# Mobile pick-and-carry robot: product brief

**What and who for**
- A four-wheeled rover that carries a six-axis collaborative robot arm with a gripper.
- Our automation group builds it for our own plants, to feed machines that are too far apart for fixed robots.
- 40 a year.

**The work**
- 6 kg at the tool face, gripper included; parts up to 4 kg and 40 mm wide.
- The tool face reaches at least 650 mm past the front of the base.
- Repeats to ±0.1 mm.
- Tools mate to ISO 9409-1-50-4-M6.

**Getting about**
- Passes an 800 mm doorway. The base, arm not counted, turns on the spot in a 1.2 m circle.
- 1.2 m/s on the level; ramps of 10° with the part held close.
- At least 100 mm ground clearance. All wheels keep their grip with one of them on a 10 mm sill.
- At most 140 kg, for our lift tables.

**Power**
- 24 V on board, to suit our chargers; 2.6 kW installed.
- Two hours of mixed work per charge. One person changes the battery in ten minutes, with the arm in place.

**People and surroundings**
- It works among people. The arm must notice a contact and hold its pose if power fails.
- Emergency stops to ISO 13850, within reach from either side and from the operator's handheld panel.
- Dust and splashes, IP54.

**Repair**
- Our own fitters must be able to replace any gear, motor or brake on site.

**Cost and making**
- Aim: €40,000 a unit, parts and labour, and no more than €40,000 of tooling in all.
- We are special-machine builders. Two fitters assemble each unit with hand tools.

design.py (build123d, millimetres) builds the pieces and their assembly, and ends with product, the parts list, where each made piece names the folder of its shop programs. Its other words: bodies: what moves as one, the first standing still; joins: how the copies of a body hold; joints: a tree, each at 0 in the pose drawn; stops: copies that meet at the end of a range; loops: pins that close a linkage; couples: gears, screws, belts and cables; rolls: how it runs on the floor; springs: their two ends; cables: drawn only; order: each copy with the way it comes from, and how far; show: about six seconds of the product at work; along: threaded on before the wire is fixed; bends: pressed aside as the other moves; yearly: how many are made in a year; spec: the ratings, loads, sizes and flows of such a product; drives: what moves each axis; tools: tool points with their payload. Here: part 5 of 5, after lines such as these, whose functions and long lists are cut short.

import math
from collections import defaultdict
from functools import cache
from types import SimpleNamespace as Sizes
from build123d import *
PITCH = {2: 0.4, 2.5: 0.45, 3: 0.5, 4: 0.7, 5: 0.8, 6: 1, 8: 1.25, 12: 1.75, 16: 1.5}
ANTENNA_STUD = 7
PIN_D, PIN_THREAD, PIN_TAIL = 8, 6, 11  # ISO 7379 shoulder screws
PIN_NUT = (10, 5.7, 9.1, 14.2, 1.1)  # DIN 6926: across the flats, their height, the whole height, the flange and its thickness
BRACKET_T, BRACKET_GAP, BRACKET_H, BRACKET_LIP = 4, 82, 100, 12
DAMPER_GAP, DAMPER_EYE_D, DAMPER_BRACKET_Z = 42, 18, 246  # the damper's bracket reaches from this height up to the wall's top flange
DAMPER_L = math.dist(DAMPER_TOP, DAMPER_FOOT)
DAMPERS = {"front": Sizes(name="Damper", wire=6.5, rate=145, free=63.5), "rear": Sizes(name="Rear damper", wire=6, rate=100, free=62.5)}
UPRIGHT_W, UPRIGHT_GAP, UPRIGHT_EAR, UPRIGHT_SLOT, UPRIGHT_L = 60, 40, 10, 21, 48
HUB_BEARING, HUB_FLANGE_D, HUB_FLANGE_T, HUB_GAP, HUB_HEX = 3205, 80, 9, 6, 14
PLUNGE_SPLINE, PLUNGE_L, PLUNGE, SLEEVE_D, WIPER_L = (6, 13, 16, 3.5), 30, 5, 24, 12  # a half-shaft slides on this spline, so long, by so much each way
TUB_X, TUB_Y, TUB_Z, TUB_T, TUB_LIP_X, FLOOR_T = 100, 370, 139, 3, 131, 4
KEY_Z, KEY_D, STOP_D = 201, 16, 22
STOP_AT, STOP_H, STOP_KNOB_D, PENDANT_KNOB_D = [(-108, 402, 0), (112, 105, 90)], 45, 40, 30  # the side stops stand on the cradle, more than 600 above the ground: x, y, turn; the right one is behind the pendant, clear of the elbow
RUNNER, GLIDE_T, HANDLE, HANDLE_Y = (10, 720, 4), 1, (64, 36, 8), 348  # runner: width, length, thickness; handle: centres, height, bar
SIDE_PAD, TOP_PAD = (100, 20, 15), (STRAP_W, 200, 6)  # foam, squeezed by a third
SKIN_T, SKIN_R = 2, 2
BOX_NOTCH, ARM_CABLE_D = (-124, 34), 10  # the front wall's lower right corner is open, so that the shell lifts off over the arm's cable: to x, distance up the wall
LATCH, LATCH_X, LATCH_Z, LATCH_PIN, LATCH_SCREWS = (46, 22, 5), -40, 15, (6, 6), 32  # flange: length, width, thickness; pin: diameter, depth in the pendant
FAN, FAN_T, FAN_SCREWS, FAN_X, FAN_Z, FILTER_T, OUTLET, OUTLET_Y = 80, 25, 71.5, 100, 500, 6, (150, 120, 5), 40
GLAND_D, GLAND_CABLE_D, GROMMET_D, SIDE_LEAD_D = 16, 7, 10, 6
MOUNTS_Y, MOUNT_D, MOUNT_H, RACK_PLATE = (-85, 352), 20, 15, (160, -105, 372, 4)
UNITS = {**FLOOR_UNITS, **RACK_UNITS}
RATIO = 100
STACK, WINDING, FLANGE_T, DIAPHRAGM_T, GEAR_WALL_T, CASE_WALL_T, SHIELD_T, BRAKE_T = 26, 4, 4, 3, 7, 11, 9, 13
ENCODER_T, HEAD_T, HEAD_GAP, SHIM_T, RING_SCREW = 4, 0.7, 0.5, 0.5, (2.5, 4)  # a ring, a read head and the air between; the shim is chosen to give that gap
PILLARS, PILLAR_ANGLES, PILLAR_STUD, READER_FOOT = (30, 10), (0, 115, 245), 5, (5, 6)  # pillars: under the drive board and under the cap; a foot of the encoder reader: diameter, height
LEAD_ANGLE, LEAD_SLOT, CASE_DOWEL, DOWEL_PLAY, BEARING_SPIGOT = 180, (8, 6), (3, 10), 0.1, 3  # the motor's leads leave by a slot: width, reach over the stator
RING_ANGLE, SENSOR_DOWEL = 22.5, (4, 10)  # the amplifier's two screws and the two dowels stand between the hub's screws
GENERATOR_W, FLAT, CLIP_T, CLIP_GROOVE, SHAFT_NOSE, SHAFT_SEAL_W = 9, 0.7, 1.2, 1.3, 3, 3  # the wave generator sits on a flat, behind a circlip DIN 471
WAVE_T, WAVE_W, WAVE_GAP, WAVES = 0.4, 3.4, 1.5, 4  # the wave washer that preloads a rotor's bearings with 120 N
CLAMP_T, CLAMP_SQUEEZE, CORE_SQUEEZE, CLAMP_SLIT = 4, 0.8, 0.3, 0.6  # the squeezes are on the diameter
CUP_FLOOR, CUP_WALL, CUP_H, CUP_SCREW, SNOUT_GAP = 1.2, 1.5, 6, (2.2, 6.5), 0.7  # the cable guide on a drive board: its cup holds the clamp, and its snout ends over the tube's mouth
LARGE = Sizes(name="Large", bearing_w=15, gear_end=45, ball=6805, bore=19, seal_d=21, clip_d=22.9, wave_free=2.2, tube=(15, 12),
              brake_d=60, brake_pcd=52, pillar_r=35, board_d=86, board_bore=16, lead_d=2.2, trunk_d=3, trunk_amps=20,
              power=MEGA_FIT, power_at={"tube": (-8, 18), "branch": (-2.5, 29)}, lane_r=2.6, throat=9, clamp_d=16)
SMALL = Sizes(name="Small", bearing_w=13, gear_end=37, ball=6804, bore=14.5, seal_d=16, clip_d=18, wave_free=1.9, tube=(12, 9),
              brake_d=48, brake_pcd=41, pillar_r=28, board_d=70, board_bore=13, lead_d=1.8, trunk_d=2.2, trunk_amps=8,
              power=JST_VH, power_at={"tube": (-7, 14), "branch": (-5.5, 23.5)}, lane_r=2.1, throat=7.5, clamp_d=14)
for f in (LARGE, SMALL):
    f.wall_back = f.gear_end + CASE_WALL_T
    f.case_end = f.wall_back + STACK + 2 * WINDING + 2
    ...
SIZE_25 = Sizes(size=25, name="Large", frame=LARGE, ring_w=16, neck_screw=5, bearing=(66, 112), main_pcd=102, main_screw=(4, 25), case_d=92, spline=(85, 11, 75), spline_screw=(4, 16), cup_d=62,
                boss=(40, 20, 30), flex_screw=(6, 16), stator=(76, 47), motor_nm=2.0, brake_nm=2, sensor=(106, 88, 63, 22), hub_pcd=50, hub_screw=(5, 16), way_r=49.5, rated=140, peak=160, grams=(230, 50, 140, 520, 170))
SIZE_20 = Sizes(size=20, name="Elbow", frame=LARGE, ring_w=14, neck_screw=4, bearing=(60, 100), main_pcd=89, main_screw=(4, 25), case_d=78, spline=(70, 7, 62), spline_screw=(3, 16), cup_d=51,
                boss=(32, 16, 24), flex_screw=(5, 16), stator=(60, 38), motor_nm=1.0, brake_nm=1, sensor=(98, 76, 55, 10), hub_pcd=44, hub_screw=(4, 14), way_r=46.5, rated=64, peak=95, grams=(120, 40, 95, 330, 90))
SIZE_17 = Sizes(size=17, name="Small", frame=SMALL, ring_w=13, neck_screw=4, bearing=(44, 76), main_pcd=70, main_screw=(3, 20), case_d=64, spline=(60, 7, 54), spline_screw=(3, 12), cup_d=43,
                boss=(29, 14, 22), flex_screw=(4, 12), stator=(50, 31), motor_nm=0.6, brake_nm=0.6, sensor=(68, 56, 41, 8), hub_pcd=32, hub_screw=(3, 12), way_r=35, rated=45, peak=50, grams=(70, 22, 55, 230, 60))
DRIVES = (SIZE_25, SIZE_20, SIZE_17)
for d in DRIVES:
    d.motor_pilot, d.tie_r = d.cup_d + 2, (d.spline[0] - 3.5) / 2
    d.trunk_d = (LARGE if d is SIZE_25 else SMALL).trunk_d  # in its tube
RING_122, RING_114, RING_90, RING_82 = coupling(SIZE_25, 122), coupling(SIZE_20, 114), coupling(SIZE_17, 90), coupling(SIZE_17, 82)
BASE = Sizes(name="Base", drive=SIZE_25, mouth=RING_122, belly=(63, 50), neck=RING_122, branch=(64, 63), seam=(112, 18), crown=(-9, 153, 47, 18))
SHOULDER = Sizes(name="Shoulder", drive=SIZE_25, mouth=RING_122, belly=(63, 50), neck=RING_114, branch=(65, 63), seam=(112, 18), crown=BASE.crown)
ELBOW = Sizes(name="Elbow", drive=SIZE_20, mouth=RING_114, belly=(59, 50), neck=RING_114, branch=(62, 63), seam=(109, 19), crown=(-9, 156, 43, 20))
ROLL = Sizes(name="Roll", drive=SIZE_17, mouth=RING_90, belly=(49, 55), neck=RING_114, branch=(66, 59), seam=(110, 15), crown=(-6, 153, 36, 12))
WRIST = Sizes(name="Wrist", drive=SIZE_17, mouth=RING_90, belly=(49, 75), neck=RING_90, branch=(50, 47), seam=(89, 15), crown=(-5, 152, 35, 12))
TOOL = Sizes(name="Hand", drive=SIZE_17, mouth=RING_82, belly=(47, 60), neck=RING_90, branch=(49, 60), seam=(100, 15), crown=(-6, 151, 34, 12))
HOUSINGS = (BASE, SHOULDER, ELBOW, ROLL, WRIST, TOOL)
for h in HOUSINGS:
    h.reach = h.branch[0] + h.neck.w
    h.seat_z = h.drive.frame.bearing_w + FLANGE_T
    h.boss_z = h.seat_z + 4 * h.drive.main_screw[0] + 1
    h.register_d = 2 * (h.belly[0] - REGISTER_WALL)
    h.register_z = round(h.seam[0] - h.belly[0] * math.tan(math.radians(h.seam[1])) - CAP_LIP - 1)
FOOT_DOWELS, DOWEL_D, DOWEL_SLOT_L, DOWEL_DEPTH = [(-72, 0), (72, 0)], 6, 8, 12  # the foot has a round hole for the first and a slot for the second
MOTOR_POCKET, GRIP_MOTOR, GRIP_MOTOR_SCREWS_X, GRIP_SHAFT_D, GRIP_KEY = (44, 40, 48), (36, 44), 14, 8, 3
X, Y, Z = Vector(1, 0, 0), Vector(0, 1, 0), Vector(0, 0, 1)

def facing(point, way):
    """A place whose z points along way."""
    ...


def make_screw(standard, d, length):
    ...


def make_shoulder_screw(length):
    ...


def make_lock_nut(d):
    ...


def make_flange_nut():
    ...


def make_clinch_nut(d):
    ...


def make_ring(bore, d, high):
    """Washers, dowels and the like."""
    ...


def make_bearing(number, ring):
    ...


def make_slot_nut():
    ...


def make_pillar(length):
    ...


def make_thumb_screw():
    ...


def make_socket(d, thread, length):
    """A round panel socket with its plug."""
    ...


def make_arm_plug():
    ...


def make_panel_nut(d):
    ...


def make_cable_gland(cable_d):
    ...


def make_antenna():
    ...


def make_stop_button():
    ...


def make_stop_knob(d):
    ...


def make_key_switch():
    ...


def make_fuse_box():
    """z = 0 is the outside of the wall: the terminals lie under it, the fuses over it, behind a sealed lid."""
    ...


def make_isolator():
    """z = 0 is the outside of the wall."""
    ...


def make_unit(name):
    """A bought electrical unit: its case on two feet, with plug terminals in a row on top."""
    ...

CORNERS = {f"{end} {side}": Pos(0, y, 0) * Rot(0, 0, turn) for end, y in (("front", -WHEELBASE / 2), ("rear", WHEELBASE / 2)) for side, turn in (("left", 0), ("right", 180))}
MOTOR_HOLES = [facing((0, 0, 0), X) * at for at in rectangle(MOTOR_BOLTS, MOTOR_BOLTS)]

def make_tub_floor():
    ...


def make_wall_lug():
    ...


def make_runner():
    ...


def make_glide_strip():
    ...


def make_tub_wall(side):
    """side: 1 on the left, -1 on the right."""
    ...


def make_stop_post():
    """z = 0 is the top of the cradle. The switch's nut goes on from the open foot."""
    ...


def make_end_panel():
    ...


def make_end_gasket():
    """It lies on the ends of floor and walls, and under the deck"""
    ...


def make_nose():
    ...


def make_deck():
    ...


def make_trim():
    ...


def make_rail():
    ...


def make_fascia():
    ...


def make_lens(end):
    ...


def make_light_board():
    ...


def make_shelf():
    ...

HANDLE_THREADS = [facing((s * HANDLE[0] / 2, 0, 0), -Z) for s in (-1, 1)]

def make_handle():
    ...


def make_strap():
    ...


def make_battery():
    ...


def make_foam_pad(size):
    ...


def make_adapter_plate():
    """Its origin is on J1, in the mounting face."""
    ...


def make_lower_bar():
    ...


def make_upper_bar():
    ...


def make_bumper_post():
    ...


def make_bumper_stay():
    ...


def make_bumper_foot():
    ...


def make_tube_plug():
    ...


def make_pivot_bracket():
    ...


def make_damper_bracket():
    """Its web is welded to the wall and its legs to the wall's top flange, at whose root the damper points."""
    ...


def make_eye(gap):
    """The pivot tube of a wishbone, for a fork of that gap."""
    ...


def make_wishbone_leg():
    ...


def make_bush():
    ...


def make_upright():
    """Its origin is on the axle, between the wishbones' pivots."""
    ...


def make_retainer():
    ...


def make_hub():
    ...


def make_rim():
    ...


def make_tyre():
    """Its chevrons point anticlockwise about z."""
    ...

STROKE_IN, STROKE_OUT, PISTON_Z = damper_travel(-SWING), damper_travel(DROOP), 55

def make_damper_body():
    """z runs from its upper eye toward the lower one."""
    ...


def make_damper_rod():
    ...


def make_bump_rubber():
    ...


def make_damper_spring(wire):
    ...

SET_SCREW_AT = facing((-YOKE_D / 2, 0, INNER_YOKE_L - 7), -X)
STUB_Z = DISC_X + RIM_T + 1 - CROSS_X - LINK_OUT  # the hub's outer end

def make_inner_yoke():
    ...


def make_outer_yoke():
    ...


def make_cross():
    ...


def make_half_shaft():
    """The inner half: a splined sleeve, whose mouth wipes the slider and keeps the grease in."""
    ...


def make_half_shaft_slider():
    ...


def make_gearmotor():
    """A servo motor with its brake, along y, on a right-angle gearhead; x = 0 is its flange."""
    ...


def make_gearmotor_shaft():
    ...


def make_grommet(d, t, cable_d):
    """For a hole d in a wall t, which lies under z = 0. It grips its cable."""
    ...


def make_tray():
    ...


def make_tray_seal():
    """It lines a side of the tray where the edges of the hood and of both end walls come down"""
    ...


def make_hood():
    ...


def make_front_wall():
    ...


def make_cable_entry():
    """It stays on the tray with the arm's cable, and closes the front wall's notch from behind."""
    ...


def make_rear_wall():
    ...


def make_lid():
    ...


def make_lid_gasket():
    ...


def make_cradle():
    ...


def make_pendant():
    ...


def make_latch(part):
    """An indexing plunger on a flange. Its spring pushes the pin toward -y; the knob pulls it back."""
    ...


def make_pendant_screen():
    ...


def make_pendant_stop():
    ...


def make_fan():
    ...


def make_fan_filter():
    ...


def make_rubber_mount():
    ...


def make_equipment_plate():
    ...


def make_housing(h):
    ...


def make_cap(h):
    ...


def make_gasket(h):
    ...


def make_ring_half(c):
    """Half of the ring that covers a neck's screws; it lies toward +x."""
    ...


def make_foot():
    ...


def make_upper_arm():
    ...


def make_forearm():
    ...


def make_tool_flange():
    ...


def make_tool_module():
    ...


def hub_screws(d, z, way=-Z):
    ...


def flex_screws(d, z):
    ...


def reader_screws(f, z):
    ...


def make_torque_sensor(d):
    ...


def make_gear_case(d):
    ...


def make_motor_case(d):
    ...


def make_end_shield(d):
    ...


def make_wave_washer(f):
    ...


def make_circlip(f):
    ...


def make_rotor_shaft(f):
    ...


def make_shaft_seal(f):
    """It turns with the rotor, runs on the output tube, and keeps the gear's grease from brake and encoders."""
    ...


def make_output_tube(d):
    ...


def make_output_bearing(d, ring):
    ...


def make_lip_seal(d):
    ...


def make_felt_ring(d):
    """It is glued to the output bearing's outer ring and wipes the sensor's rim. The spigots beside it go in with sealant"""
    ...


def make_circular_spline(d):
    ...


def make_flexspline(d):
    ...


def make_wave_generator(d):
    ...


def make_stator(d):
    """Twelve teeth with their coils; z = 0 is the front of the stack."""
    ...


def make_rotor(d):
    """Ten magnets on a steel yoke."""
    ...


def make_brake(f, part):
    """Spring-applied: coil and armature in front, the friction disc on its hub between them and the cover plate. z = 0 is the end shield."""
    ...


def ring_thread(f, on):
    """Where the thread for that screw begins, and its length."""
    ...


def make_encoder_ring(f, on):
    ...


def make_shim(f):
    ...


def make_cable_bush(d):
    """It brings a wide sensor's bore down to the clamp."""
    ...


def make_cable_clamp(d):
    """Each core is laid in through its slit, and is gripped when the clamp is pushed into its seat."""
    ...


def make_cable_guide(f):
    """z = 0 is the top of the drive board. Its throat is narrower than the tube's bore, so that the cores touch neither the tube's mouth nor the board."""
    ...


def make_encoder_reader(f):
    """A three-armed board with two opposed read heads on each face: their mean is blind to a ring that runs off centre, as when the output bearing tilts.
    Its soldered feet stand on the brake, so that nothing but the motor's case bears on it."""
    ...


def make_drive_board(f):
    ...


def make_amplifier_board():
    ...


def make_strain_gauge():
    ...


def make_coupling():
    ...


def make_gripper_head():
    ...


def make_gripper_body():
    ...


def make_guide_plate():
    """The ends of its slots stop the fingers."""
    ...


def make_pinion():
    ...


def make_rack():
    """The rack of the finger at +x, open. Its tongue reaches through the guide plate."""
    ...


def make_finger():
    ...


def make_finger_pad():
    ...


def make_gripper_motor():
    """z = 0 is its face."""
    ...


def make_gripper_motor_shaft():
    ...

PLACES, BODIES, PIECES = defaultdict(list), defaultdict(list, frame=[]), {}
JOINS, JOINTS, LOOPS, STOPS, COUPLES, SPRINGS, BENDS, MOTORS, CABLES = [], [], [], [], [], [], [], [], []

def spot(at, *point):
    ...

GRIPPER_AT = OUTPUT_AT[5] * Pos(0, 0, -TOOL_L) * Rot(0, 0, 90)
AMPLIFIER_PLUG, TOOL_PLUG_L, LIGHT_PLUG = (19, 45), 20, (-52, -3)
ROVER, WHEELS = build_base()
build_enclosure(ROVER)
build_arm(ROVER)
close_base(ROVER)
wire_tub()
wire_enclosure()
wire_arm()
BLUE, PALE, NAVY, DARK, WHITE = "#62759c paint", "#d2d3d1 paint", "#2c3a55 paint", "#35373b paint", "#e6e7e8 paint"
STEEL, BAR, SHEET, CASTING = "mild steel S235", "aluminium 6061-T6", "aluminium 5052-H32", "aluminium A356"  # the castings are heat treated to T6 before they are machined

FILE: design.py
def made(material, finish, *names, folder=None):
    PIECES.update({name: {"folder": (folder or name).lower().replace(" ", "_"), "material": material, "finish": finish} for name in names})


def bought(name, label, finish="steel", **more):
    PIECES[name] = {"bought": label, "finish": finish, **more}


def thread(places, d, depth, male=False, pitch=None):
    return [{"male": male, "d": d, "pitch": pitch or PITCH[d], "from": spot(at, 0, 0, 0), "to": spot(at, 0, 0, -depth)} for at in places]


made(STEEL, DARK, "Tub floor", "Wall lug", "Runner", "Left wall", "Right wall", "End panel", "Nose", "Pivot bracket", "Damper bracket", "Battery shelf", "Battery strap", "Inner eye", "Outer eye", "Wishbone leg")
made("structural steel S355", "#4a4c50 paint", "Lower bar", "Upper bar", "Bumper post", "Bumper stay", "Bumper foot")
made(STEEL, "zinc steel", "Bearing retainer")
made("steel C45", "zinc steel", "Hub")
made("steel C45", "steel", "Large rotor shaft", "Small rotor shaft", *[f"{d.name} output tube" for d in DRIVES])
made("steel C45", "nickel steel", "Pinion", "Rack")
made(SHEET, WHITE, "Deck")
made(SHEET, "#c8323c paint", "Side trim")
made(SHEET, "#c4c1ba paint", "Tray")
made(SHEET, NAVY, "Hood", "Lid")
made(SHEET, "#4a5878 paint", "Front wall", "Rear wall")
made(SHEET, "#a9adb3 paint", "Cradle")
made(SHEET, "aluminium", "Equipment plate")
made("aluminium 6063-T6", "aluminium", "Rail")
made(BAR, "aluminium", "Adapter plate")
made(BAR, "#2e2f33 aluminium", "Upright")
made(BAR, PALE, "Tool flange", "Coupling")
made(BAR, "#2e2f33 paint", "Gripper head", "Finger")
made(BAR, "#2e2f33 aluminium", "Gripper body", "Guide plate")  # hard anodised, for the racks to slide on
made(CASTING, PALE, "Foot")
made(CASTING, BLUE, "Upper arm", "Forearm", *[f"{h.name} housing" for h in HOUSINGS])
made("PA12", "#3a3c44 paint", "Fascia", "Stop post")
made("PA12", "#1e1f23 paint", "Cable entry")
made("PA12", BLUE, *[f"{h.name} cap" for h in HOUSINGS if h is not SHOULDER])
made("acrylic", "#eef2ff plastic", "Lens", "End lens")
made("rubber NBR", "black rubber", "Finger pad")
made("foam", "#39445c rubber", *[f"{h.name} gasket" for h in (BASE, ELBOW, WRIST, TOOL)])
made("foam", "black rubber", "End gasket", "Lid gasket", "Tray seal")
made("FR4", "green plastic", "Light board", "Amplifier board", "Large drive board", "Small drive board")
for name in [n for n in PLACES if " ring half " in n]:
    made("PA12", BLUE if name.startswith("Blue") else "#e4e5e6 paint", name, folder=name.partition(" ")[2])
for d in DRIVES:
    f, size = d.frame, f"size {d.size}"
    made(BAR, "aluminium", f"Gear case {size}", f"Motor case {size}", f"End shield {size}")
    made("aluminium 7075-T6", "aluminium", f"Torque sensor {size}")
    made("felt", "#3c4250 rubber", f"Felt ring {size}")
    gear, motor = f"strain wave reducer, {size}, {RATIO}:1, high-torque cup set", f"frameless brushless motor {d.stator[0]} x {STACK}, 48 V, {d.motor_nm} Nm"
    for piece, label, finish, grams in zip(("Circular spline", "Flexspline", "Wave generator", "Stator", "Rotor"), (gear, gear, gear, motor, motor), ("blackened steel", "steel", "steel", "copper", "blackened steel"), d.grams):
        bought(f"{piece} {size}", label, finish, material="steel", grams=grams)
    rollers = f"crossed roller bearing {d.boss[1]} x {d.bearing[1]} x {f.bearing_w} with mounting holes"
    bought(f"Output bearing inner {size}", rollers, material="steel", threads=thread(hub_screws(d, 0), d.hub_screw[0], f.bearing_w - 4) + thread(flex_screws(d, f.bearing_w), d.flex_screw[0], f.bearing_w - 4))
    bought(f"Output bearing outer {size}", rollers, material="steel")
    bought(f"Lip seal {size}", f"rotary lip seal {d.bearing[0]} x {d.bearing[0] + 8} x 3.5 NBR", "black rubber", material="rubber NBR")
    brake = f"spring-applied brake {f.brake_d} x {BRAKE_T}, 48 V, 7 W, {d.brake_nm} Nm"
    bought(f"{d.name} brake", brake, "blackened steel", material="steel", threads=thread(reader_screws(f, BRAKE_T), 3, 6))
    bought(f"{d.name} brake disc", brake, material="steel")
    made("rubber NBR", "black rubber", f"{d.name} cable clamp")
bought("Large cable bush", f"plain bush {LARGE.clamp_d} x {SIZE_25.boss[1]} x {CLAMP_T + 1}, POM", "white plastic", material="POM")
made("PA12", "white plastic", "Large cable guide", "Small cable guide")
for f in (LARGE, SMALL):
    encoder = f"dual magnetic ring encoder, 19 bit absolute, two opposed read heads a ring, with a turn counter that needs no battery, 5 V, for a {f.hub_d} shaft"
    bought(f"{f.name} circlip", f"circlip DIN 471 {f.hub_d} x {CLIP_T}", "blackened steel", material="spring steel", flexible=True)
    bought(f"{f.name} wave washer", f"wave washer for a bearing {f.ball_d} across, {WAVE_T} thick, {f.wave_free} high, 120 N at {WAVE_GAP}", "blackened steel", material="spring steel", flexible=True)
    bought(f"{f.name} shaft seal", f"rotary lip seal {f.tube[0]} x {f.seal_d} x {SHAFT_SEAL_W} NBR", "black rubber", material="rubber NBR")
    bought(f"{f.name} shim", f"shim DIN 988 {f.tube_end_d} x {f.tube_end_d + 6} x {SHIM_T}", material="steel")
    bought(f"{f.name} encoder reader", encoder + ": read heads", "green plastic", material="FR4", grams=8)
    for ring, on in (("motor", "rotor"), ("output", "tube")):
        places, length = ring_thread(f, on)
        bought(f"{f.name} {ring} encoder ring", f"{encoder}: {ring} ring", "blackened steel", material="steel", threads=thread(places, RING_SCREW[0], length))
for ring in ("inner", "outer"):
    for f in (LARGE, SMALL):
        # their seals keep the gear's grease from motor and brake
        bought(f"Bearing {f.ball} {ring}", f"deep-groove ball bearing {f.ball} 2RS, sealed on both sides, {f.journal_d} x {f.ball_d} x {f.ball_w}", material="steel")
    bought(f"Bearing {HUB_BEARING} {ring}", f"double-row angular contact ball bearing {HUB_BEARING} 2RS, 25 x 52 x 20.6", material="steel")
for length in PILLARS:
    bought(f"Pillar {length}", f"hexagon spacer M3 x {length}, male and female", "brass", material="brass", threads=thread([Location()], 3, PILLAR_STUD, True) + thread([Pos(0, 0, length)], 3, PILLAR_STUD + 1.5))
for length in (DAMPER_GAP + 2 * BRACKET_T, UPRIGHT_W, BRACKET_GAP + 2 * BRACKET_T):
    bought(f"Shoulder screw 8x{length}", f"shoulder screw ISO 7379 8 x {length}, M6", "zinc steel", material="steel", threads=thread([Pos(0, 0, -length)], PIN_THREAD, PIN_TAIL, True))
for name, u in UNITS.items():
    bought(name, u.label, "#55585e paint", material="aluminium", grams=u.grams)
for name, label in (("Lock nut M12", "ISO7040 M12"), ("Washer M12", "ISO7089 M12"), ("Clinch nut M5", "CLINCH M5"), ("Clinch nut M6", "CLINCH M6"), ("Dowel", "ISO2338 6x16"), ("Sensor dowel", "ISO2338 4x10"),
                    ("Case dowel", "ISO2338 3x10"), ("Lock nut M4", "ISO10511 M4")):
    bought(name, label, "zinc steel")
bought("Flange nut M6", "flanged lock nut DIN 6926 M6, nylon insert", "zinc steel", material="steel", threads=thread([Pos(0, 0, PIN_NUT[2])], PIN_THREAD, PIN_NUT[2]))
bought("Slot nut", "slot nut M6 for slot 8", "zinc steel", material="steel", threads=thread([Location()], 6, 5))
bought("Bush", "flanged plain bush 8 x 10 x 11, sintered bronze", "bronze", material="sintered bronze")
bought("Stop screw", "knurled thumb screw DIN 464 M5 x 12", "zinc steel", material="steel", threads=thread([Location()], 5, 12, True))

bought("Drawer handle", f"bow handle {HANDLE[0]} between centres, M4", "black plastic", material="aluminium", threads=thread(HANDLE_THREADS, 4, 10))
bought("Glide strip", f"self-adhesive nylon glide tape {RUNNER[0]} x {GLIDE_T}", "white plastic", material="PA6")
bought("Tube plug", "ribbed tube plug for tube 16 x 2", "#4a4c50 plastic", material="LDPE")
bought("Strain gauge", "foil strain gauge full bridge, 1000 ohm", "#c98a2b plastic", material="PET")
WHEEL, SHAFT = "wheel 13 x 4.5-6: chevron tyre on a steel rim", f"half-shaft with two universal joints and a greased sliding spline ISO 14 6 x 13 x 16, {PLUNGE} of plunge each way, hardened, 150 Nm"
GEARMOTOR = "servo gearmotor 24 V, 400 W, with spring-applied brake 1 Nm, right-angle gearbox 30:1, shaft ISO 14 6 x 16 x 20, encoder 2500 lines"
bought("Tyre", WHEEL, "#4b4c4e rubber", material="rubber NR", grams=1900)
bought("Rim", WHEEL, "#2b2d33 paint", material="steel", grams=1100)
bought("Inner yoke", SHAFT, material="steel", threads=thread([SET_SCREW_AT], 5, 6))
bought("Outer yoke", SHAFT, material="steel", threads=thread([Pos(0, 0, STUB_Z + 19)], 12, 21, True))
bought("Cross", SHAFT, material="steel")
bought("Half shaft", SHAFT, material="steel")
bought("Half shaft slider", SHAFT, material="steel")
for kind in DAMPERS.values():
    damper = f"coil-over damper, {DAMPER_L:.0f} between eyes as fitted, stroke {STROKE_OUT - STROKE_IN:.0f}, with bump rubber, spring {kind.rate} N/mm, {kind.free} long when free"
    bought(f"{kind.name} body", damper, "aluminium", material="aluminium", grams=110)
    bought(f"{kind.name} rod", damper, "blackened steel", material="steel", grams=70)
    bought(f"{kind.name} spring", damper, "chrome", material="spring steel")
    bought(f"{kind.name} bump rubber", damper, "black rubber", material="foam")
bought("Gearmotor", GEARMOTOR, "#2e2f33 paint", material="aluminium", grams=3300, threads=thread(MOTOR_HOLES, 6, 14))
bought("Gearmotor shaft", GEARMOTOR, material="steel")
GRIP_DRIVE = "servo gearmotor 24 V, 45 W, 36 across, self-locking gearbox 3.5 Nm, with encoder and driver"
bought("Gripper motor", GRIP_DRIVE, material="steel", grams=230, threads=thread([facing((x, 0, 0), -Z) for x in (-GRIP_MOTOR_SCREWS_X, GRIP_MOTOR_SCREWS_X)], 3, 8))
bought("Gripper motor shaft", GRIP_DRIVE, material="steel")
bought("Battery", "lithium battery 24 V, 30 Ah, with 100 A fuse, protection board and thermistor", "#27488c plastic", material="ABS", grams=7000)
STOP, PENDANT_LABEL = f"emergency stop switch 22 mm, mushroom {STOP_KNOB_D}, two break contacts", "teach pendant 10 inch, 24 V, with emergency stop, two hanging studs and a plug"
bought("Stop button", STOP, "#e8c520 plastic", material="PA6", grams=35, threads=thread([Location()], STOP_D, 28, True, 1.5))
bought("Stop knob", STOP, "#e0301e plastic", material="PA6", grams=12)
bought("Pendant", PENDANT_LABEL, "#cfd1d4 plastic", material="ABS", grams=620)
bought("Pendant screen", PENDANT_LABEL, "#2a2d33 plastic", material="glass", grams=150)
bought("Pendant stop", PENDANT_LABEL, "#e8c520 plastic", material="PA6", grams=22)
bought("Pendant knob", PENDANT_LABEL, "#f04a30 plastic", material="PA6", grams=8)
bought("Key switch", "key switch 16 mm, 24 V, 2 A", "blackened steel", material="zinc", grams=35, threads=thread([Location()], KEY_D, 28, True))
bought("Isolator", "battery isolator 100 A, panel mounting, lockable, IP66", "#c0281e plastic", material="PA6", grams=140)
bought("Fuse box", "fuse box 32 V, 100 A, panel mounting, with three plus bars, a minus bar and a sealed lid", "black plastic", material="PA6", grams=320)
bought("Antenna", "dome antenna 2.4 and 5 GHz, M12 stud with an SMA socket for its lead", "black plastic", material="ASA", grams=25, threads=thread([Location()], 12, ANTENNA_STUD, True, 1))
bought("Charging socket", "round panel socket 16 mm, two poles, 10 A, with its cap", "blackened steel", material="zinc", grams=25, threads=thread([Location()], KEY_D, 7, True))
bought("Side socket", "round panel socket 12 mm, eight poles, with its plug", material="zinc", grams=25, threads=thread([Location()], 12, 7, True, 1))
for d, pitch in ((12, 1), (16, 1.5), (22, 1.5)):
    bought(f"Panel nut M{d}", f"panel nut M{d} x {pitch}", "chrome", material="brass", threads=thread([Pos(0, 0, 3)], d, 3, pitch=pitch))
for name, size in (("Battery pad", SIDE_PAD), ("Strap pad", TOP_PAD)):
    bought(name, "self-adhesive foam pad {} x {} x {}".format(*size), "black rubber", material="foam")
PLUNGER = f"indexing plunger with flange, sprung pin {LATCH_PIN[0]}, pull knob"
bought("Latch", PLUNGER, "blackened steel", material="zinc", grams=45)
bought("Latch pin", PLUNGER, "blackened steel", material="stainless steel 304", grams=12)
bought("Arm plug", "round feed-through connector M16, 48 V 20 A and bus, with a plug on each side", "chrome", material="brass", grams=62, threads=thread([Location()], 16, 7, True))
bought("Tool module", "potted step-down converter 48 V to 24 V, 75 W, with plug terminals", "black plastic", material="aluminium", grams=18)
bought("Tool plug", "round connector M8, eight poles, with its plug", "#2e2f33 plastic", material="brass", grams=10, threads=thread([Location()], 8, 7, True, 1))
for name, cables in (("Cable gland", "4 to 8"), ("Arm cable gland", "7 to 10")):
    bought(name, f"cable gland M16 for cables of {cables}", "black plastic", material="PA6", grams=9, threads=thread([Location()], GLAND_D, 8, True))
bought("Grommet", f"rubber grommet for a {GROMMET_D} hole and a cable of {SIDE_LEAD_D}", "black rubber", material="rubber EPDM")
bought("Small grommet", f"rubber grommet for a {GROMMET_D} hole and a cable of 3", "black rubber", material="rubber EPDM")
bought("Fan", "fan 80 x 25, 24 V, 2 W", "black plastic", material="PBT-GF30", grams=85)
bought("Fan filter", "louvred fan guard 80 with filter mat, IP54", "black plastic", material="ABS", grams=25)
bought("Outlet filter", "filter mat {} x {} x {}".format(*OUTLET), "grey rubber", material="foam")
bought("Rubber mount", "rubber mount 20 x 15, M6 male and female", "black rubber", material="steel", grams=18, threads=thread([Location()], 6, 10, True) + thread([Pos(0, 0, MOUNT_H)], 6, 8))  # rubber between steel discs


def copies(name, piece):
    return [Part(piece.wrapped.Moved(at.wrapped)) for at in PLACES[name]]


if __name__ == "__main__":
    assembly = Compound(children=[
        *copies("Tub floor", make_tub_floor()),  # Tub floor
        *copies("Left wall", make_tub_wall(1)),  # Left wall
        *copies("Pivot bracket", make_pivot_bracket()),  # Pivot bracket
        *copies("Damper bracket", make_damper_bracket()),  # Damper bracket
        *copies("Wall lug", make_wall_lug()),  # Wall lug
        *copies("Runner", make_runner()),  # Runner
        *copies("Right wall", make_tub_wall(-1)),  # Right wall
        *copies("Stop post", make_stop_post()),  # Stop post
        *copies("Inner eye", make_eye(BRACKET_GAP)),  # Inner eye
        *copies("Wishbone leg", make_wishbone_leg()),  # Wishbone leg
        *copies("Outer eye", make_eye(UPRIGHT_GAP)),  # Outer eye
        *copies("Upright", make_upright()),  # Upright
        *copies("Bearing retainer", make_retainer()),  # Bearing retainer
        *copies("Hub", make_hub()),  # Hub
        *copies("Deck", make_deck()),  # Deck
        *copies("Side trim", make_trim()),  # Side trim
        *copies("Rail", make_rail()),  # Rail
        *copies("Tray", make_tray()),  # Tray
        *copies("Tray seal", make_tray_seal()),  # Tray seal
        *copies("Cable entry", make_cable_entry()),  # Cable entry
        *copies("Equipment plate", make_equipment_plate()),  # Equipment plate
        *copies("Hood", make_hood()),  # Hood
        *copies("Front wall", make_front_wall()),  # Front wall
        *copies("Rear wall", make_rear_wall()),  # Rear wall
        *copies("Lid", make_lid()),  # Lid
        *copies("Lid gasket", make_lid_gasket()),  # Lid gasket
        *copies("Cradle", make_cradle()),  # Cradle
        *copies("Gear case size 25", make_gear_case(SIZE_25)),  # Gear case size 25
        *copies("Large output tube", make_output_tube(SIZE_25)),  # Large output tube
        *copies("Motor case size 25", make_motor_case(SIZE_25)),  # Motor case size 25
        *copies("Large rotor shaft", make_rotor_shaft(LARGE)),  # Large rotor shaft
        *copies("End shield size 25", make_end_shield(SIZE_25)),  # End shield size 25
        *copies("Base housing", make_housing(BASE)),  # Base housing
        *copies("Felt ring size 25", make_felt_ring(SIZE_25)),  # Felt ring size 25
        *copies("Torque sensor size 25", make_torque_sensor(SIZE_25)),  # Torque sensor size 25
        *copies("Amplifier board", make_amplifier_board()),  # Amplifier board
        *copies("Large drive board", make_drive_board(LARGE)),  # Large drive board
        *copies("Shoulder housing", make_housing(SHOULDER)),  # Shoulder housing
        *copies("Gear case size 20", make_gear_case(SIZE_20)),  # Gear case size 20
        *copies("Elbow output tube", make_output_tube(SIZE_20)),  # Elbow output tube
        *copies("Motor case size 20", make_motor_case(SIZE_20)),  # Motor case size 20
        *copies("End shield size 20", make_end_shield(SIZE_20)),  # End shield size 20
        *copies("Elbow housing", make_housing(ELBOW)),  # Elbow housing
        *copies("Felt ring size 20", make_felt_ring(SIZE_20)),  # Felt ring size 20
        *copies("Torque sensor size 20", make_torque_sensor(SIZE_20)),  # Torque sensor size 20
        *copies("Gear case size 17", make_gear_case(SIZE_17)),  # Gear case size 17
        *copies("Small output tube", make_output_tube(SIZE_17)),  # Small output tube
        *copies("Motor case size 17", make_motor_case(SIZE_17)),  # Motor case size 17
        *copies("Small rotor shaft", make_rotor_shaft(SMALL)),  # Small rotor shaft
        *copies("End shield size 17", make_end_shield(SIZE_17)),  # End shield size 17
        *copies("Roll housing", make_housing(ROLL)),  # Roll housing
        *copies("Felt ring size 17", make_felt_ring(SIZE_17)),  # Felt ring size 17
        *copies("Torque sensor size 17", make_torque_sensor(SIZE_17)),  # Torque sensor size 17
        *copies("Small drive board", make_drive_board(SMALL)),  # Small drive board
        *copies("Large cable guide", make_cable_guide(LARGE)),  # Large cable guide
        *copies("Small cable guide", make_cable_guide(SMALL)),  # Small cable guide
        *copies("Large cable clamp", make_cable_clamp(SIZE_25)),  # Large cable clamp
        *copies("Elbow cable clamp", make_cable_clamp(SIZE_20)),  # Elbow cable clamp
        *copies("Small cable clamp", make_cable_clamp(SIZE_17)),  # Small cable clamp
        *copies("Wrist housing", make_housing(WRIST)),  # Wrist housing
        *copies("Hand housing", make_housing(TOOL)),  # Hand housing
        *copies("Pale ring half 122", make_ring_half(RING_122)),  # Pale ring half 122
        *copies("Pale ring half 114", make_ring_half(RING_114)),  # Pale ring half 114
        *copies("Pale ring half 90", make_ring_half(RING_90)),  # Pale ring half 90
        *copies("Foot", make_foot()),  # Foot
        *copies("Blue ring half 122", make_ring_half(RING_122)),  # Blue ring half 122
        *copies("Base gasket", make_gasket(BASE)),  # Base gasket
        *copies("Base cap", make_cap(BASE)),  # Base cap
        *copies("Tool flange", make_tool_flange()),  # Tool flange
        *copies("Blue ring half 82", make_ring_half(RING_82)),  # Blue ring half 82
        *copies("Adapter plate", make_adapter_plate()),  # Adapter plate
        *copies("Upper arm", make_upper_arm()),  # Upper arm
        *copies("Blue ring half 114", make_ring_half(RING_114)),  # Blue ring half 114
        *copies("Forearm", make_forearm()),  # Forearm
        *copies("Blue ring half 90", make_ring_half(RING_90)),  # Blue ring half 90
        *copies("Elbow gasket", make_gasket(ELBOW)),  # Elbow gasket
        *copies("Elbow cap", make_cap(ELBOW)),  # Elbow cap
        *copies("Wrist gasket", make_gasket(WRIST)),  # Wrist gasket
        *copies("Roll cap", make_cap(ROLL)),  # Roll cap
        *copies("Wrist cap", make_cap(WRIST)),  # Wrist cap
        *copies("Hand gasket", make_gasket(TOOL)),  # Hand gasket
        *copies("Hand cap", make_cap(TOOL)),  # Hand cap
        *copies("Coupling", make_coupling()),  # Coupling
        *copies("Gripper body", make_gripper_body()),  # Gripper body
        *copies("Pinion", make_pinion()),  # Pinion
        *copies("Rack", make_rack()),  # Rack
        *copies("Guide plate", make_guide_plate()),  # Guide plate
        *copies("Finger", make_finger()),  # Finger
        *copies("Finger pad", make_finger_pad()),  # Finger pad
        *copies("Gripper head", make_gripper_head()),  # Gripper head
        *copies("Battery shelf", make_shelf()),  # Battery shelf
        *copies("Battery strap", make_strap()),  # Battery strap
        *copies("End panel", make_end_panel()),  # End panel
        *copies("Nose", make_nose()),  # Nose
        *copies("End gasket", make_end_gasket()),  # End gasket
        *copies("Fascia", make_fascia()),  # Fascia
        *copies("Lens", make_lens(False)),  # Lens
        *copies("End lens", make_lens(True)),  # End lens
        *copies("Light board", make_light_board()),  # Light board
        *copies("Lower bar", make_lower_bar()),  # Lower bar
        *copies("Bumper post", make_bumper_post()),  # Bumper post
        *copies("Upper bar", make_upper_bar()),  # Upper bar
        *copies("Bumper stay", make_bumper_stay()),  # Bumper stay
        *copies("Bumper foot", make_bumper_foot()),  # Bumper foot
        *copies("Clinch nut M6", make_clinch_nut(6)),  # Clinch nut M6
        *copies("Clinch nut M5", make_clinch_nut(5)),  # Clinch nut M5
        *copies("Glide strip", make_glide_strip()),  # Glide strip
        *copies("Stop button", make_stop_button()),  # Stop button
        *copies("Stop knob", make_stop_knob(STOP_KNOB_D)),  # Stop knob
        *copies("Panel nut M22", make_panel_nut(22)),  # Panel nut M22
        *copies("Grommet", make_grommet(GROMMET_D, SKIN_T, SIDE_LEAD_D)),  # Grommet
        *copies("Side socket", make_socket(16, 12, 22)),  # Side socket
        *copies("Antenna", make_antenna()),  # Antenna
        *copies("Panel nut M12", make_panel_nut(12)),  # Panel nut M12
        *copies("Fuse box", make_fuse_box()),  # Fuse box
        *copies("Isolator", make_isolator()),  # Isolator
        *copies("Stop screw", make_thumb_screw()),  # Stop screw
        *copies("Gearmotor", make_gearmotor()),  # Gearmotor
        *copies("Gearmotor shaft", make_gearmotor_shaft()),  # Gearmotor shaft
        *copies("Wheel driver", make_unit("Wheel driver")),  # Wheel driver
        *copies("Main controller", make_unit("Main controller")),  # Main controller
        *copies("Main contactor", make_unit("Main contactor")),  # Main contactor
        *copies("Contactor", make_unit("Contactor")),  # Contactor
        *copies("Precharge unit", make_unit("Precharge unit")),  # Precharge unit
        *copies("Inner yoke", make_inner_yoke()),  # Inner yoke
        *copies("Cross", make_cross()),  # Cross
        *copies("Half shaft", make_half_shaft()),  # Half shaft
        *copies("Half shaft slider", make_half_shaft_slider()),  # Half shaft slider
        *copies("Outer yoke", make_outer_yoke()),  # Outer yoke
        *copies("Bush", make_bush()),  # Bush
        *copies("Shoulder screw 8x90", make_shoulder_screw(90)),  # Shoulder screw 8x90
        *copies("Flange nut M6", make_flange_nut()),  # Flange nut M6
        *copies("Bearing 3205 inner", make_bearing(3205, "inner")),  # Bearing 3205 inner
        *copies("Bearing 3205 outer", make_bearing(3205, "outer")),  # Bearing 3205 outer
        *copies("Washer M12", make_ring(13, 24, 2.5)),  # Washer M12
        *copies("Lock nut M12", make_lock_nut(12)),  # Lock nut M12
        *copies("Damper body", make_damper_body()),  # Damper body
        *copies("Damper rod", make_damper_rod()),  # Damper rod
        *copies("Damper spring", make_damper_spring(DAMPERS["front"].wire)),  # Damper spring
        *copies("Damper bump rubber", make_bump_rubber()),  # Damper bump rubber
        *copies("Shoulder screw 8x50", make_shoulder_screw(50)),  # Shoulder screw 8x50
        *copies("Shoulder screw 8x60", make_shoulder_screw(60)),  # Shoulder screw 8x60
        *copies("Rim", make_rim()),  # Rim
        *copies("Tyre", make_tyre()),  # Tyre
        *copies("Rear damper body", make_damper_body()),  # Rear damper body
        *copies("Rear damper rod", make_damper_rod()),  # Rear damper rod
        *copies("Rear damper spring", make_damper_spring(DAMPERS["rear"].wire)),  # Rear damper spring
        *copies("Rear damper bump rubber", make_bump_rubber()),  # Rear damper bump rubber
        *copies("Slot nut", make_slot_nut()),  # Slot nut
        *copies("Outlet filter", make_foam_pad(OUTLET)),  # Outlet filter
        *copies("Rubber mount", make_rubber_mount()),  # Rubber mount
        *copies("Arm controller", make_unit("Arm controller")),  # Arm controller
        *copies("Converter", make_unit("Converter")),  # Converter
        *copies("Computer", make_unit("Computer")),  # Computer
        *copies("Router", make_unit("Router")),  # Router
        *copies("Fuse block", make_unit("Fuse block")),  # Fuse block
        *copies("Safety relay", make_unit("Safety relay")),  # Safety relay
        *copies("Fan", make_fan()),  # Fan
        *copies("Fan filter", make_fan_filter()),  # Fan filter
        *copies("Lock nut M4", make_lock_nut(4)),  # Lock nut M4
        *copies("Cable gland", make_cable_gland(GLAND_CABLE_D)),  # Cable gland
        *copies("Arm cable gland", make_cable_gland(ARM_CABLE_D)),  # Arm cable gland
        *copies("Panel nut M16", make_panel_nut(16)),  # Panel nut M16
        *copies("Pendant", make_pendant()),  # Pendant
        *copies("Pendant screen", make_pendant_screen()),  # Pendant screen
        *copies("Pendant stop", make_pendant_stop()),  # Pendant stop
        *copies("Pendant knob", make_stop_knob(PENDANT_KNOB_D)),  # Pendant knob
        *copies("Latch", make_latch("body")),  # Latch
        *copies("Latch pin", make_latch("pin")),  # Latch pin
        *copies("Case dowel", make_ring(0, *CASE_DOWEL)),  # Case dowel
        *copies("Circular spline size 25", make_circular_spline(SIZE_25)),  # Circular spline size 25
        *copies("Output bearing inner size 25", make_output_bearing(SIZE_25, "inner")),  # Output bearing inner size 25
        *copies("Output bearing outer size 25", make_output_bearing(SIZE_25, "outer")),  # Output bearing outer size 25
        *copies("Lip seal size 25", make_lip_seal(SIZE_25)),  # Lip seal size 25
        *copies("Flexspline size 25", make_flexspline(SIZE_25)),  # Flexspline size 25
        *copies("Sensor dowel", make_ring(0, *SENSOR_DOWEL)),  # Sensor dowel
        *copies("Large wave washer", make_wave_washer(LARGE)),  # Large wave washer
        *copies("Bearing 6805 inner", make_bearing(6805, "inner")),  # Bearing 6805 inner
        *copies("Bearing 6805 outer", make_bearing(6805, "outer")),  # Bearing 6805 outer
        *copies("Stator size 25", make_stator(SIZE_25)),  # Stator size 25
        *copies("Rotor size 25", make_rotor(SIZE_25)),  # Rotor size 25
        *copies("Large shaft seal", make_shaft_seal(LARGE)),  # Large shaft seal
        *copies("Large circlip", make_circlip(LARGE)),  # Large circlip
        *copies("Large brake", make_brake(LARGE, "body")),  # Large brake
        *copies("Large brake disc", make_brake(LARGE, "disc")),  # Large brake disc
        *copies("Large motor encoder ring", make_encoder_ring(LARGE, "rotor")),  # Large motor encoder ring
        *copies("Large encoder reader", make_encoder_reader(LARGE)),  # Large encoder reader
        *copies("Pillar 30", make_pillar(30)),  # Pillar 30
        *copies("Wave generator size 25", make_wave_generator(SIZE_25)),  # Wave generator size 25
        *copies("Strain gauge", make_strain_gauge()),  # Strain gauge
        *copies("Large cable bush", make_cable_bush(SIZE_25)),  # Large cable bush
        *copies("Large shim", make_shim(LARGE)),  # Large shim
        *copies("Large output encoder ring", make_encoder_ring(LARGE, "tube")),  # Large output encoder ring
        *copies("Pillar 10", make_pillar(10)),  # Pillar 10
        *copies("Circular spline size 20", make_circular_spline(SIZE_20)),  # Circular spline size 20
        *copies("Output bearing inner size 20", make_output_bearing(SIZE_20, "inner")),  # Output bearing inner size 20
        *copies("Output bearing outer size 20", make_output_bearing(SIZE_20, "outer")),  # Output bearing outer size 20
        *copies("Lip seal size 20", make_lip_seal(SIZE_20)),  # Lip seal size 20
        *copies("Flexspline size 20", make_flexspline(SIZE_20)),  # Flexspline size 20
        *copies("Stator size 20", make_stator(SIZE_20)),  # Stator size 20
        *copies("Rotor size 20", make_rotor(SIZE_20)),  # Rotor size 20
        *copies("Elbow brake", make_brake(LARGE, "body")),  # Elbow brake
        *copies("Elbow brake disc", make_brake(LARGE, "disc")),  # Elbow brake disc
        *copies("Wave generator size 20", make_wave_generator(SIZE_20)),  # Wave generator size 20
        *copies("Circular spline size 17", make_circular_spline(SIZE_17)),  # Circular spline size 17
        *copies("Output bearing inner size 17", make_output_bearing(SIZE_17, "inner")),  # Output bearing inner size 17
        *copies("Output bearing outer size 17", make_output_bearing(SIZE_17, "outer")),  # Output bearing outer size 17
        *copies("Lip seal size 17", make_lip_seal(SIZE_17)),  # Lip seal size 17
        *copies("Flexspline size 17", make_flexspline(SIZE_17)),  # Flexspline size 17
        *copies("Small wave washer", make_wave_washer(SMALL)),  # Small wave washer
        *copies("Bearing 6804 inner", make_bearing(6804, "inner")),  # Bearing 6804 inner
        *copies("Bearing 6804 outer", make_bearing(6804, "outer")),  # Bearing 6804 outer
        *copies("Stator size 17", make_stator(SIZE_17)),  # Stator size 17
        *copies("Rotor size 17", make_rotor(SIZE_17)),  # Rotor size 17
        *copies("Small shaft seal", make_shaft_seal(SMALL)),  # Small shaft seal
        *copies("Small circlip", make_circlip(SMALL)),  # Small circlip
        *copies("Small brake", make_brake(SMALL, "body")),  # Small brake
        *copies("Small brake disc", make_brake(SMALL, "disc")),  # Small brake disc
        *copies("Small motor encoder ring", make_encoder_ring(SMALL, "rotor")),  # Small motor encoder ring
        *copies("Small encoder reader", make_encoder_reader(SMALL)),  # Small encoder reader
        *copies("Wave generator size 17", make_wave_generator(SIZE_17)),  # Wave generator size 17
        *copies("Small shim", make_shim(SMALL)),  # Small shim
        *copies("Small output encoder ring", make_encoder_ring(SMALL, "tube")),  # Small output encoder ring
        *copies("Arm plug", make_arm_plug()),  # Arm plug
        *copies("Tool module", make_tool_module()),  # Tool module
        *copies("Tool plug", make_socket(10, 8, TOOL_PLUG_L)),  # Tool plug
        *copies("Dowel", make_ring(0, DOWEL_D, 16)),  # Dowel
        *copies("Gripper motor", make_gripper_motor()),  # Gripper motor
        *copies("Gripper motor shaft", make_gripper_motor_shaft()),  # Gripper motor shaft
        *copies("Battery pad", make_foam_pad(SIDE_PAD)),  # Battery pad
        *copies("Drawer handle", make_handle()),  # Drawer handle
        *copies("Battery", make_battery()),  # Battery
        *copies("Strap pad", make_foam_pad(TOP_PAD)),  # Strap pad
        *copies("Key switch", make_key_switch()),  # Key switch
        *copies("Small grommet", make_grommet(GROMMET_D, TUB_T, 3)),  # Small grommet
        *copies("Tube plug", make_tube_plug()),  # Tube plug
        *copies("Charging socket", make_socket(20, KEY_D, 14)),  # Charging socket
        *copies("Button screw M5x10", make_screw("ISO7380", 5, 10)),  # Button screw M5x10
        *copies("Button screw M5x14", make_screw("ISO7380", 5, 14)),  # Button screw M5x14
        *copies("Cap screw M6x16", make_screw("ISO4762", 6, 16)),  # Cap screw M6x16
        *copies("Cap screw M4x6", make_screw("ISO4762", 4, 6)),  # Cap screw M4x6
        *copies("Set screw M5x6", make_screw("ISO4026", 5, 6)),  # Set screw M5x6
        *copies("Button screw M4x10", make_screw("ISO7380", 4, 10)),  # Button screw M4x10
        *copies("Hexagon screw M8x12", make_screw("ISO4017", 8, 12)),  # Hexagon screw M8x12
        *copies("Button screw M6x16", make_screw("ISO7380", 6, 16)),  # Button screw M6x16
        *copies("Button screw M6x10", make_screw("ISO7380", 6, 10)),  # Button screw M6x10
        *copies("Button screw M4x40", make_screw("ISO7380", 4, 40)),  # Button screw M4x40
        *copies("Button screw M6x12", make_screw("ISO7380", 6, 12)),  # Button screw M6x12
        *copies("Button screw M5x12", make_screw("ISO7380", 5, 12)),  # Button screw M5x12
        *copies("Cap screw M4x16", make_screw("ISO4762", 4, 16)),  # Cap screw M4x16
        *copies("Cap screw M3x16", make_screw("ISO4762", 3, 16)),  # Cap screw M3x16
        *copies("Cap screw M3x20", make_screw("ISO4762", 3, 20)),  # Cap screw M3x20
        *copies("Set screw M2.5x4", make_screw("ISO4026", 2.5, 4)),  # Set screw M2.5x4
        *copies("Cap screw M3x12", make_screw("ISO4762", 3, 12)),  # Cap screw M3x12
        *copies("Cap screw M4x25", make_screw("ISO4762", 4, 25)),  # Cap screw M4x25
        *copies("Cap screw M3x55", make_screw("ISO4762", 3, 55)),  # Cap screw M3x55
        *copies("Cap screw M5x16", make_screw("ISO4762", 5, 16)),  # Cap screw M5x16
        *copies("Cap screw M2x6", make_screw("ISO4762", 2, 6)),  # Cap screw M2x6
        *copies("Cap screw M4x14", make_screw("ISO4762", 4, 14)),  # Cap screw M4x14
        *copies("Cap screw M4x12", make_screw("ISO4762", 4, 12)),  # Cap screw M4x12
        *copies("Countersunk screw M5x14", make_screw("ISO10642", 5, 14)),  # Countersunk screw M5x14
        *copies("Countersunk screw M2x6", make_screw("ISO10642", 2, 6)),  # Countersunk screw M2x6
        *copies("Countersunk screw M4x14", make_screw("ISO10642", 4, 14)),  # Countersunk screw M4x14
        *copies("Cap screw M3x8", make_screw("ISO4762", 3, 8)),  # Cap screw M3x8
        *copies("Countersunk screw M4x10", make_screw("ISO10642", 4, 10)),  # Countersunk screw M4x10
        *copies("Cap screw M6x20", make_screw("ISO4762", 6, 20)),  # Cap screw M6x20
        *copies("Cap screw M8x35", make_screw("ISO4762", 8, 35)),  # Cap screw M8x35
        *copies("Countersunk screw M6x16", make_screw("ISO10642", 6, 16)),  # Countersunk screw M6x16
        *copies("Countersunk screw M3x10", make_screw("ISO10642", 3, 10)),  # Countersunk screw M3x10
        *copies("Button screw M3x10", make_screw("ISO7380", 3, 10)),  # Button screw M3x10
        *copies("Cap screw M4x35", make_screw("ISO4762", 4, 35)),  # Cap screw M4x35
        *copies("Button screw M4x25", make_screw("ISO7380", 4, 25)),  # Button screw M4x25
        *copies("Button screw M5x8", make_screw("ISO7380", 5, 8)),  # Button screw M5x8
        *copies("Tapping screw 2.2x6.5", make_screw("TAPPING", *CUP_SCREW)),  # Tapping screw 2.2x6.5
        *copies("Tapping screw 2.9x9.5", make_screw("TAPPING", 2.9, 9.5)),  # Tapping screw 2.9x9.5
        *copies("Tapping screw 4.2x13", make_screw("TAPPING", 4.2, 13)),  # Tapping screw 4.2x13
    ])

product = {
    "name": "Four-wheeled rover with a collaborative arm",
    "yearly": 40,
    "pieces": PIECES,
    "bodies": dict(BODIES),
    "joins": JOINS,
    # The ranges are the arm's own. The controller's keep-out zones stop it before it meets the rover, and before the gripper meets the forearm.
    "joints": JOINTS,
    "loops": LOOPS,
    "stops": STOPS,

    "couples": COUPLES,
    "springs": SPRINGS,
    "bends": BENDS,
    "drives": MOTORS,
    "tools": [{"on": "Tool flange-1", "at": spot(GRIPPER_AT, 0, 0, 0), "payload_kg": 6}],
    "rolls": {"along": [0, -1, 0], "wheels": WHEELS, "driven_by": WHEELS[0][0]},
    # Rails: battery 24 V, 30 Ah, fused at 100 A -> 16 mm2 -> isolator -> main contactor -> fuse box. The main controller keeps wheels and arm together under 90 A.
    #   The key switch feeds the main contactor's coil. With the key out only its own way (2 A) and the charging socket's (10 A, 1.5 mm2) are live; the isolator cuts these too.
    #   Fuse box -> two contactors in series -> four ways of 30 A, 6 mm2 -> wheel drivers (20 A, 60 A for a second) -> gearmotors, with phases, brake and encoder in one cable.
    #   At each reset the first contactor closes alone, and the precharge unit fills the drivers' capacitors through 4.7 ohm (5 A at most); it lets the second close 0.5 s later.
    #   Fuse box, 5 A, 0.75 mm2 -> main controller -> CAN from wheel driver to wheel driver, both light boards (0.1 A each), antenna.
    #   Fuse box, 60 A -> two leads of 10 mm2 through the deck -> fuse block -> converter with its inrush limiter, and three ways of 3 A, 0.75 mm2, to computer, router and safety relay.
    #   Converter, 48 V, 20 A, 4 mm2 -> arm controller, which feeds both fans and the pendant, and paces the joints so that together they draw 900 W at most.
    #   Arm controller, 48 V, 20 A and bus -> arm plug -> red, black and violet harness (PTFE, 3.3 mm2 to J3, 1.3 mm2 beyond) -> tool module (24 V, 3 A) -> tool plug -> gripper motor.
    #   The harness is one length a link, from the plug on one drive board to the plug on the next: Mega-Fit (23 A) on J1 to J3, JST VH (10 A) beyond, where wrist and tool are held to 8 A.
    #   Each core has a crimped contact of its own, which is threaded through the output tube bare and then clicked into its plug.
    #   Each drive board: three cores (1.3 mm2; 0.75 in the wrist) to its stator, a switched output to its brake, 5 V and data to its encoder reader and to the amplifier board with its four gauge bridges.
    #   The bus ends in 120 ohm in the arm controller, and on J6's board by a link in its plug.
    #   Stop loop: the side buttons and the pendant's button lie in series on both channels of the safety relay. Its prompt contacts have wheels and joints braked by their motors;
    #   0.8 s later its delayed ones drop the arm's 48 V and both contactors, each by its own lead (0.75 mm2, plugged into the right wall).
    #   These leads bring the contactors' mirror contacts back to the relay's feedback loop: with one contactor welded the other still cuts the wheels, and the relay takes no reset.
    #   All ten spring brakes close without power. The wheels' give 4 x 30 Nm, and the main controller brakes with no more, which can't tip the rover.
    #   With the arm stretched the wheels must stand still; the safety controller that sees to it, and its limits, are still to be worked out.
    #   A black, grey, yellow or violet cable that runs alone has all the cores of its load
    "cables": CABLES,
    "order": ROVER.steps,
    "show": [
        {"move": {f"{name} {joint}": turn if "left" in name else -turn for name in CORNERS for joint, turn in (("wheel", 180), ("lower wishbone", 0))}, "seconds": 1.5},
        {"light": True, "seconds": 0.3},
        {"move": {"J1": 30, "J2": 55, "J3": 15, "J5": -70, "J6": 60}, "seconds": 1.5},
        {"move": {"left finger": 16}, "seconds": 0.5},
        {"move": {"J1": -25, "J2": 10, "J3": -25, "J4": 60, "J5": -20, "J6": -90}, "seconds": 1.5},
        {"move": {"J1": 0, "J2": 0, "J3": 0, "J4": 0, "J5": 0, "J6": 0, "left finger": 0}, "seconds": 1.2},
    ],
    # The mass is an estimate: base 65 kg, arm 27, controller 12, enclosure and plates 10, gripper 1.
    "spec": {"grams": 115000, "size": [699, None, None], "volts": 24, "watts": 2600, "mates": [["Tool flange-1", "PCD 50"]]},
}
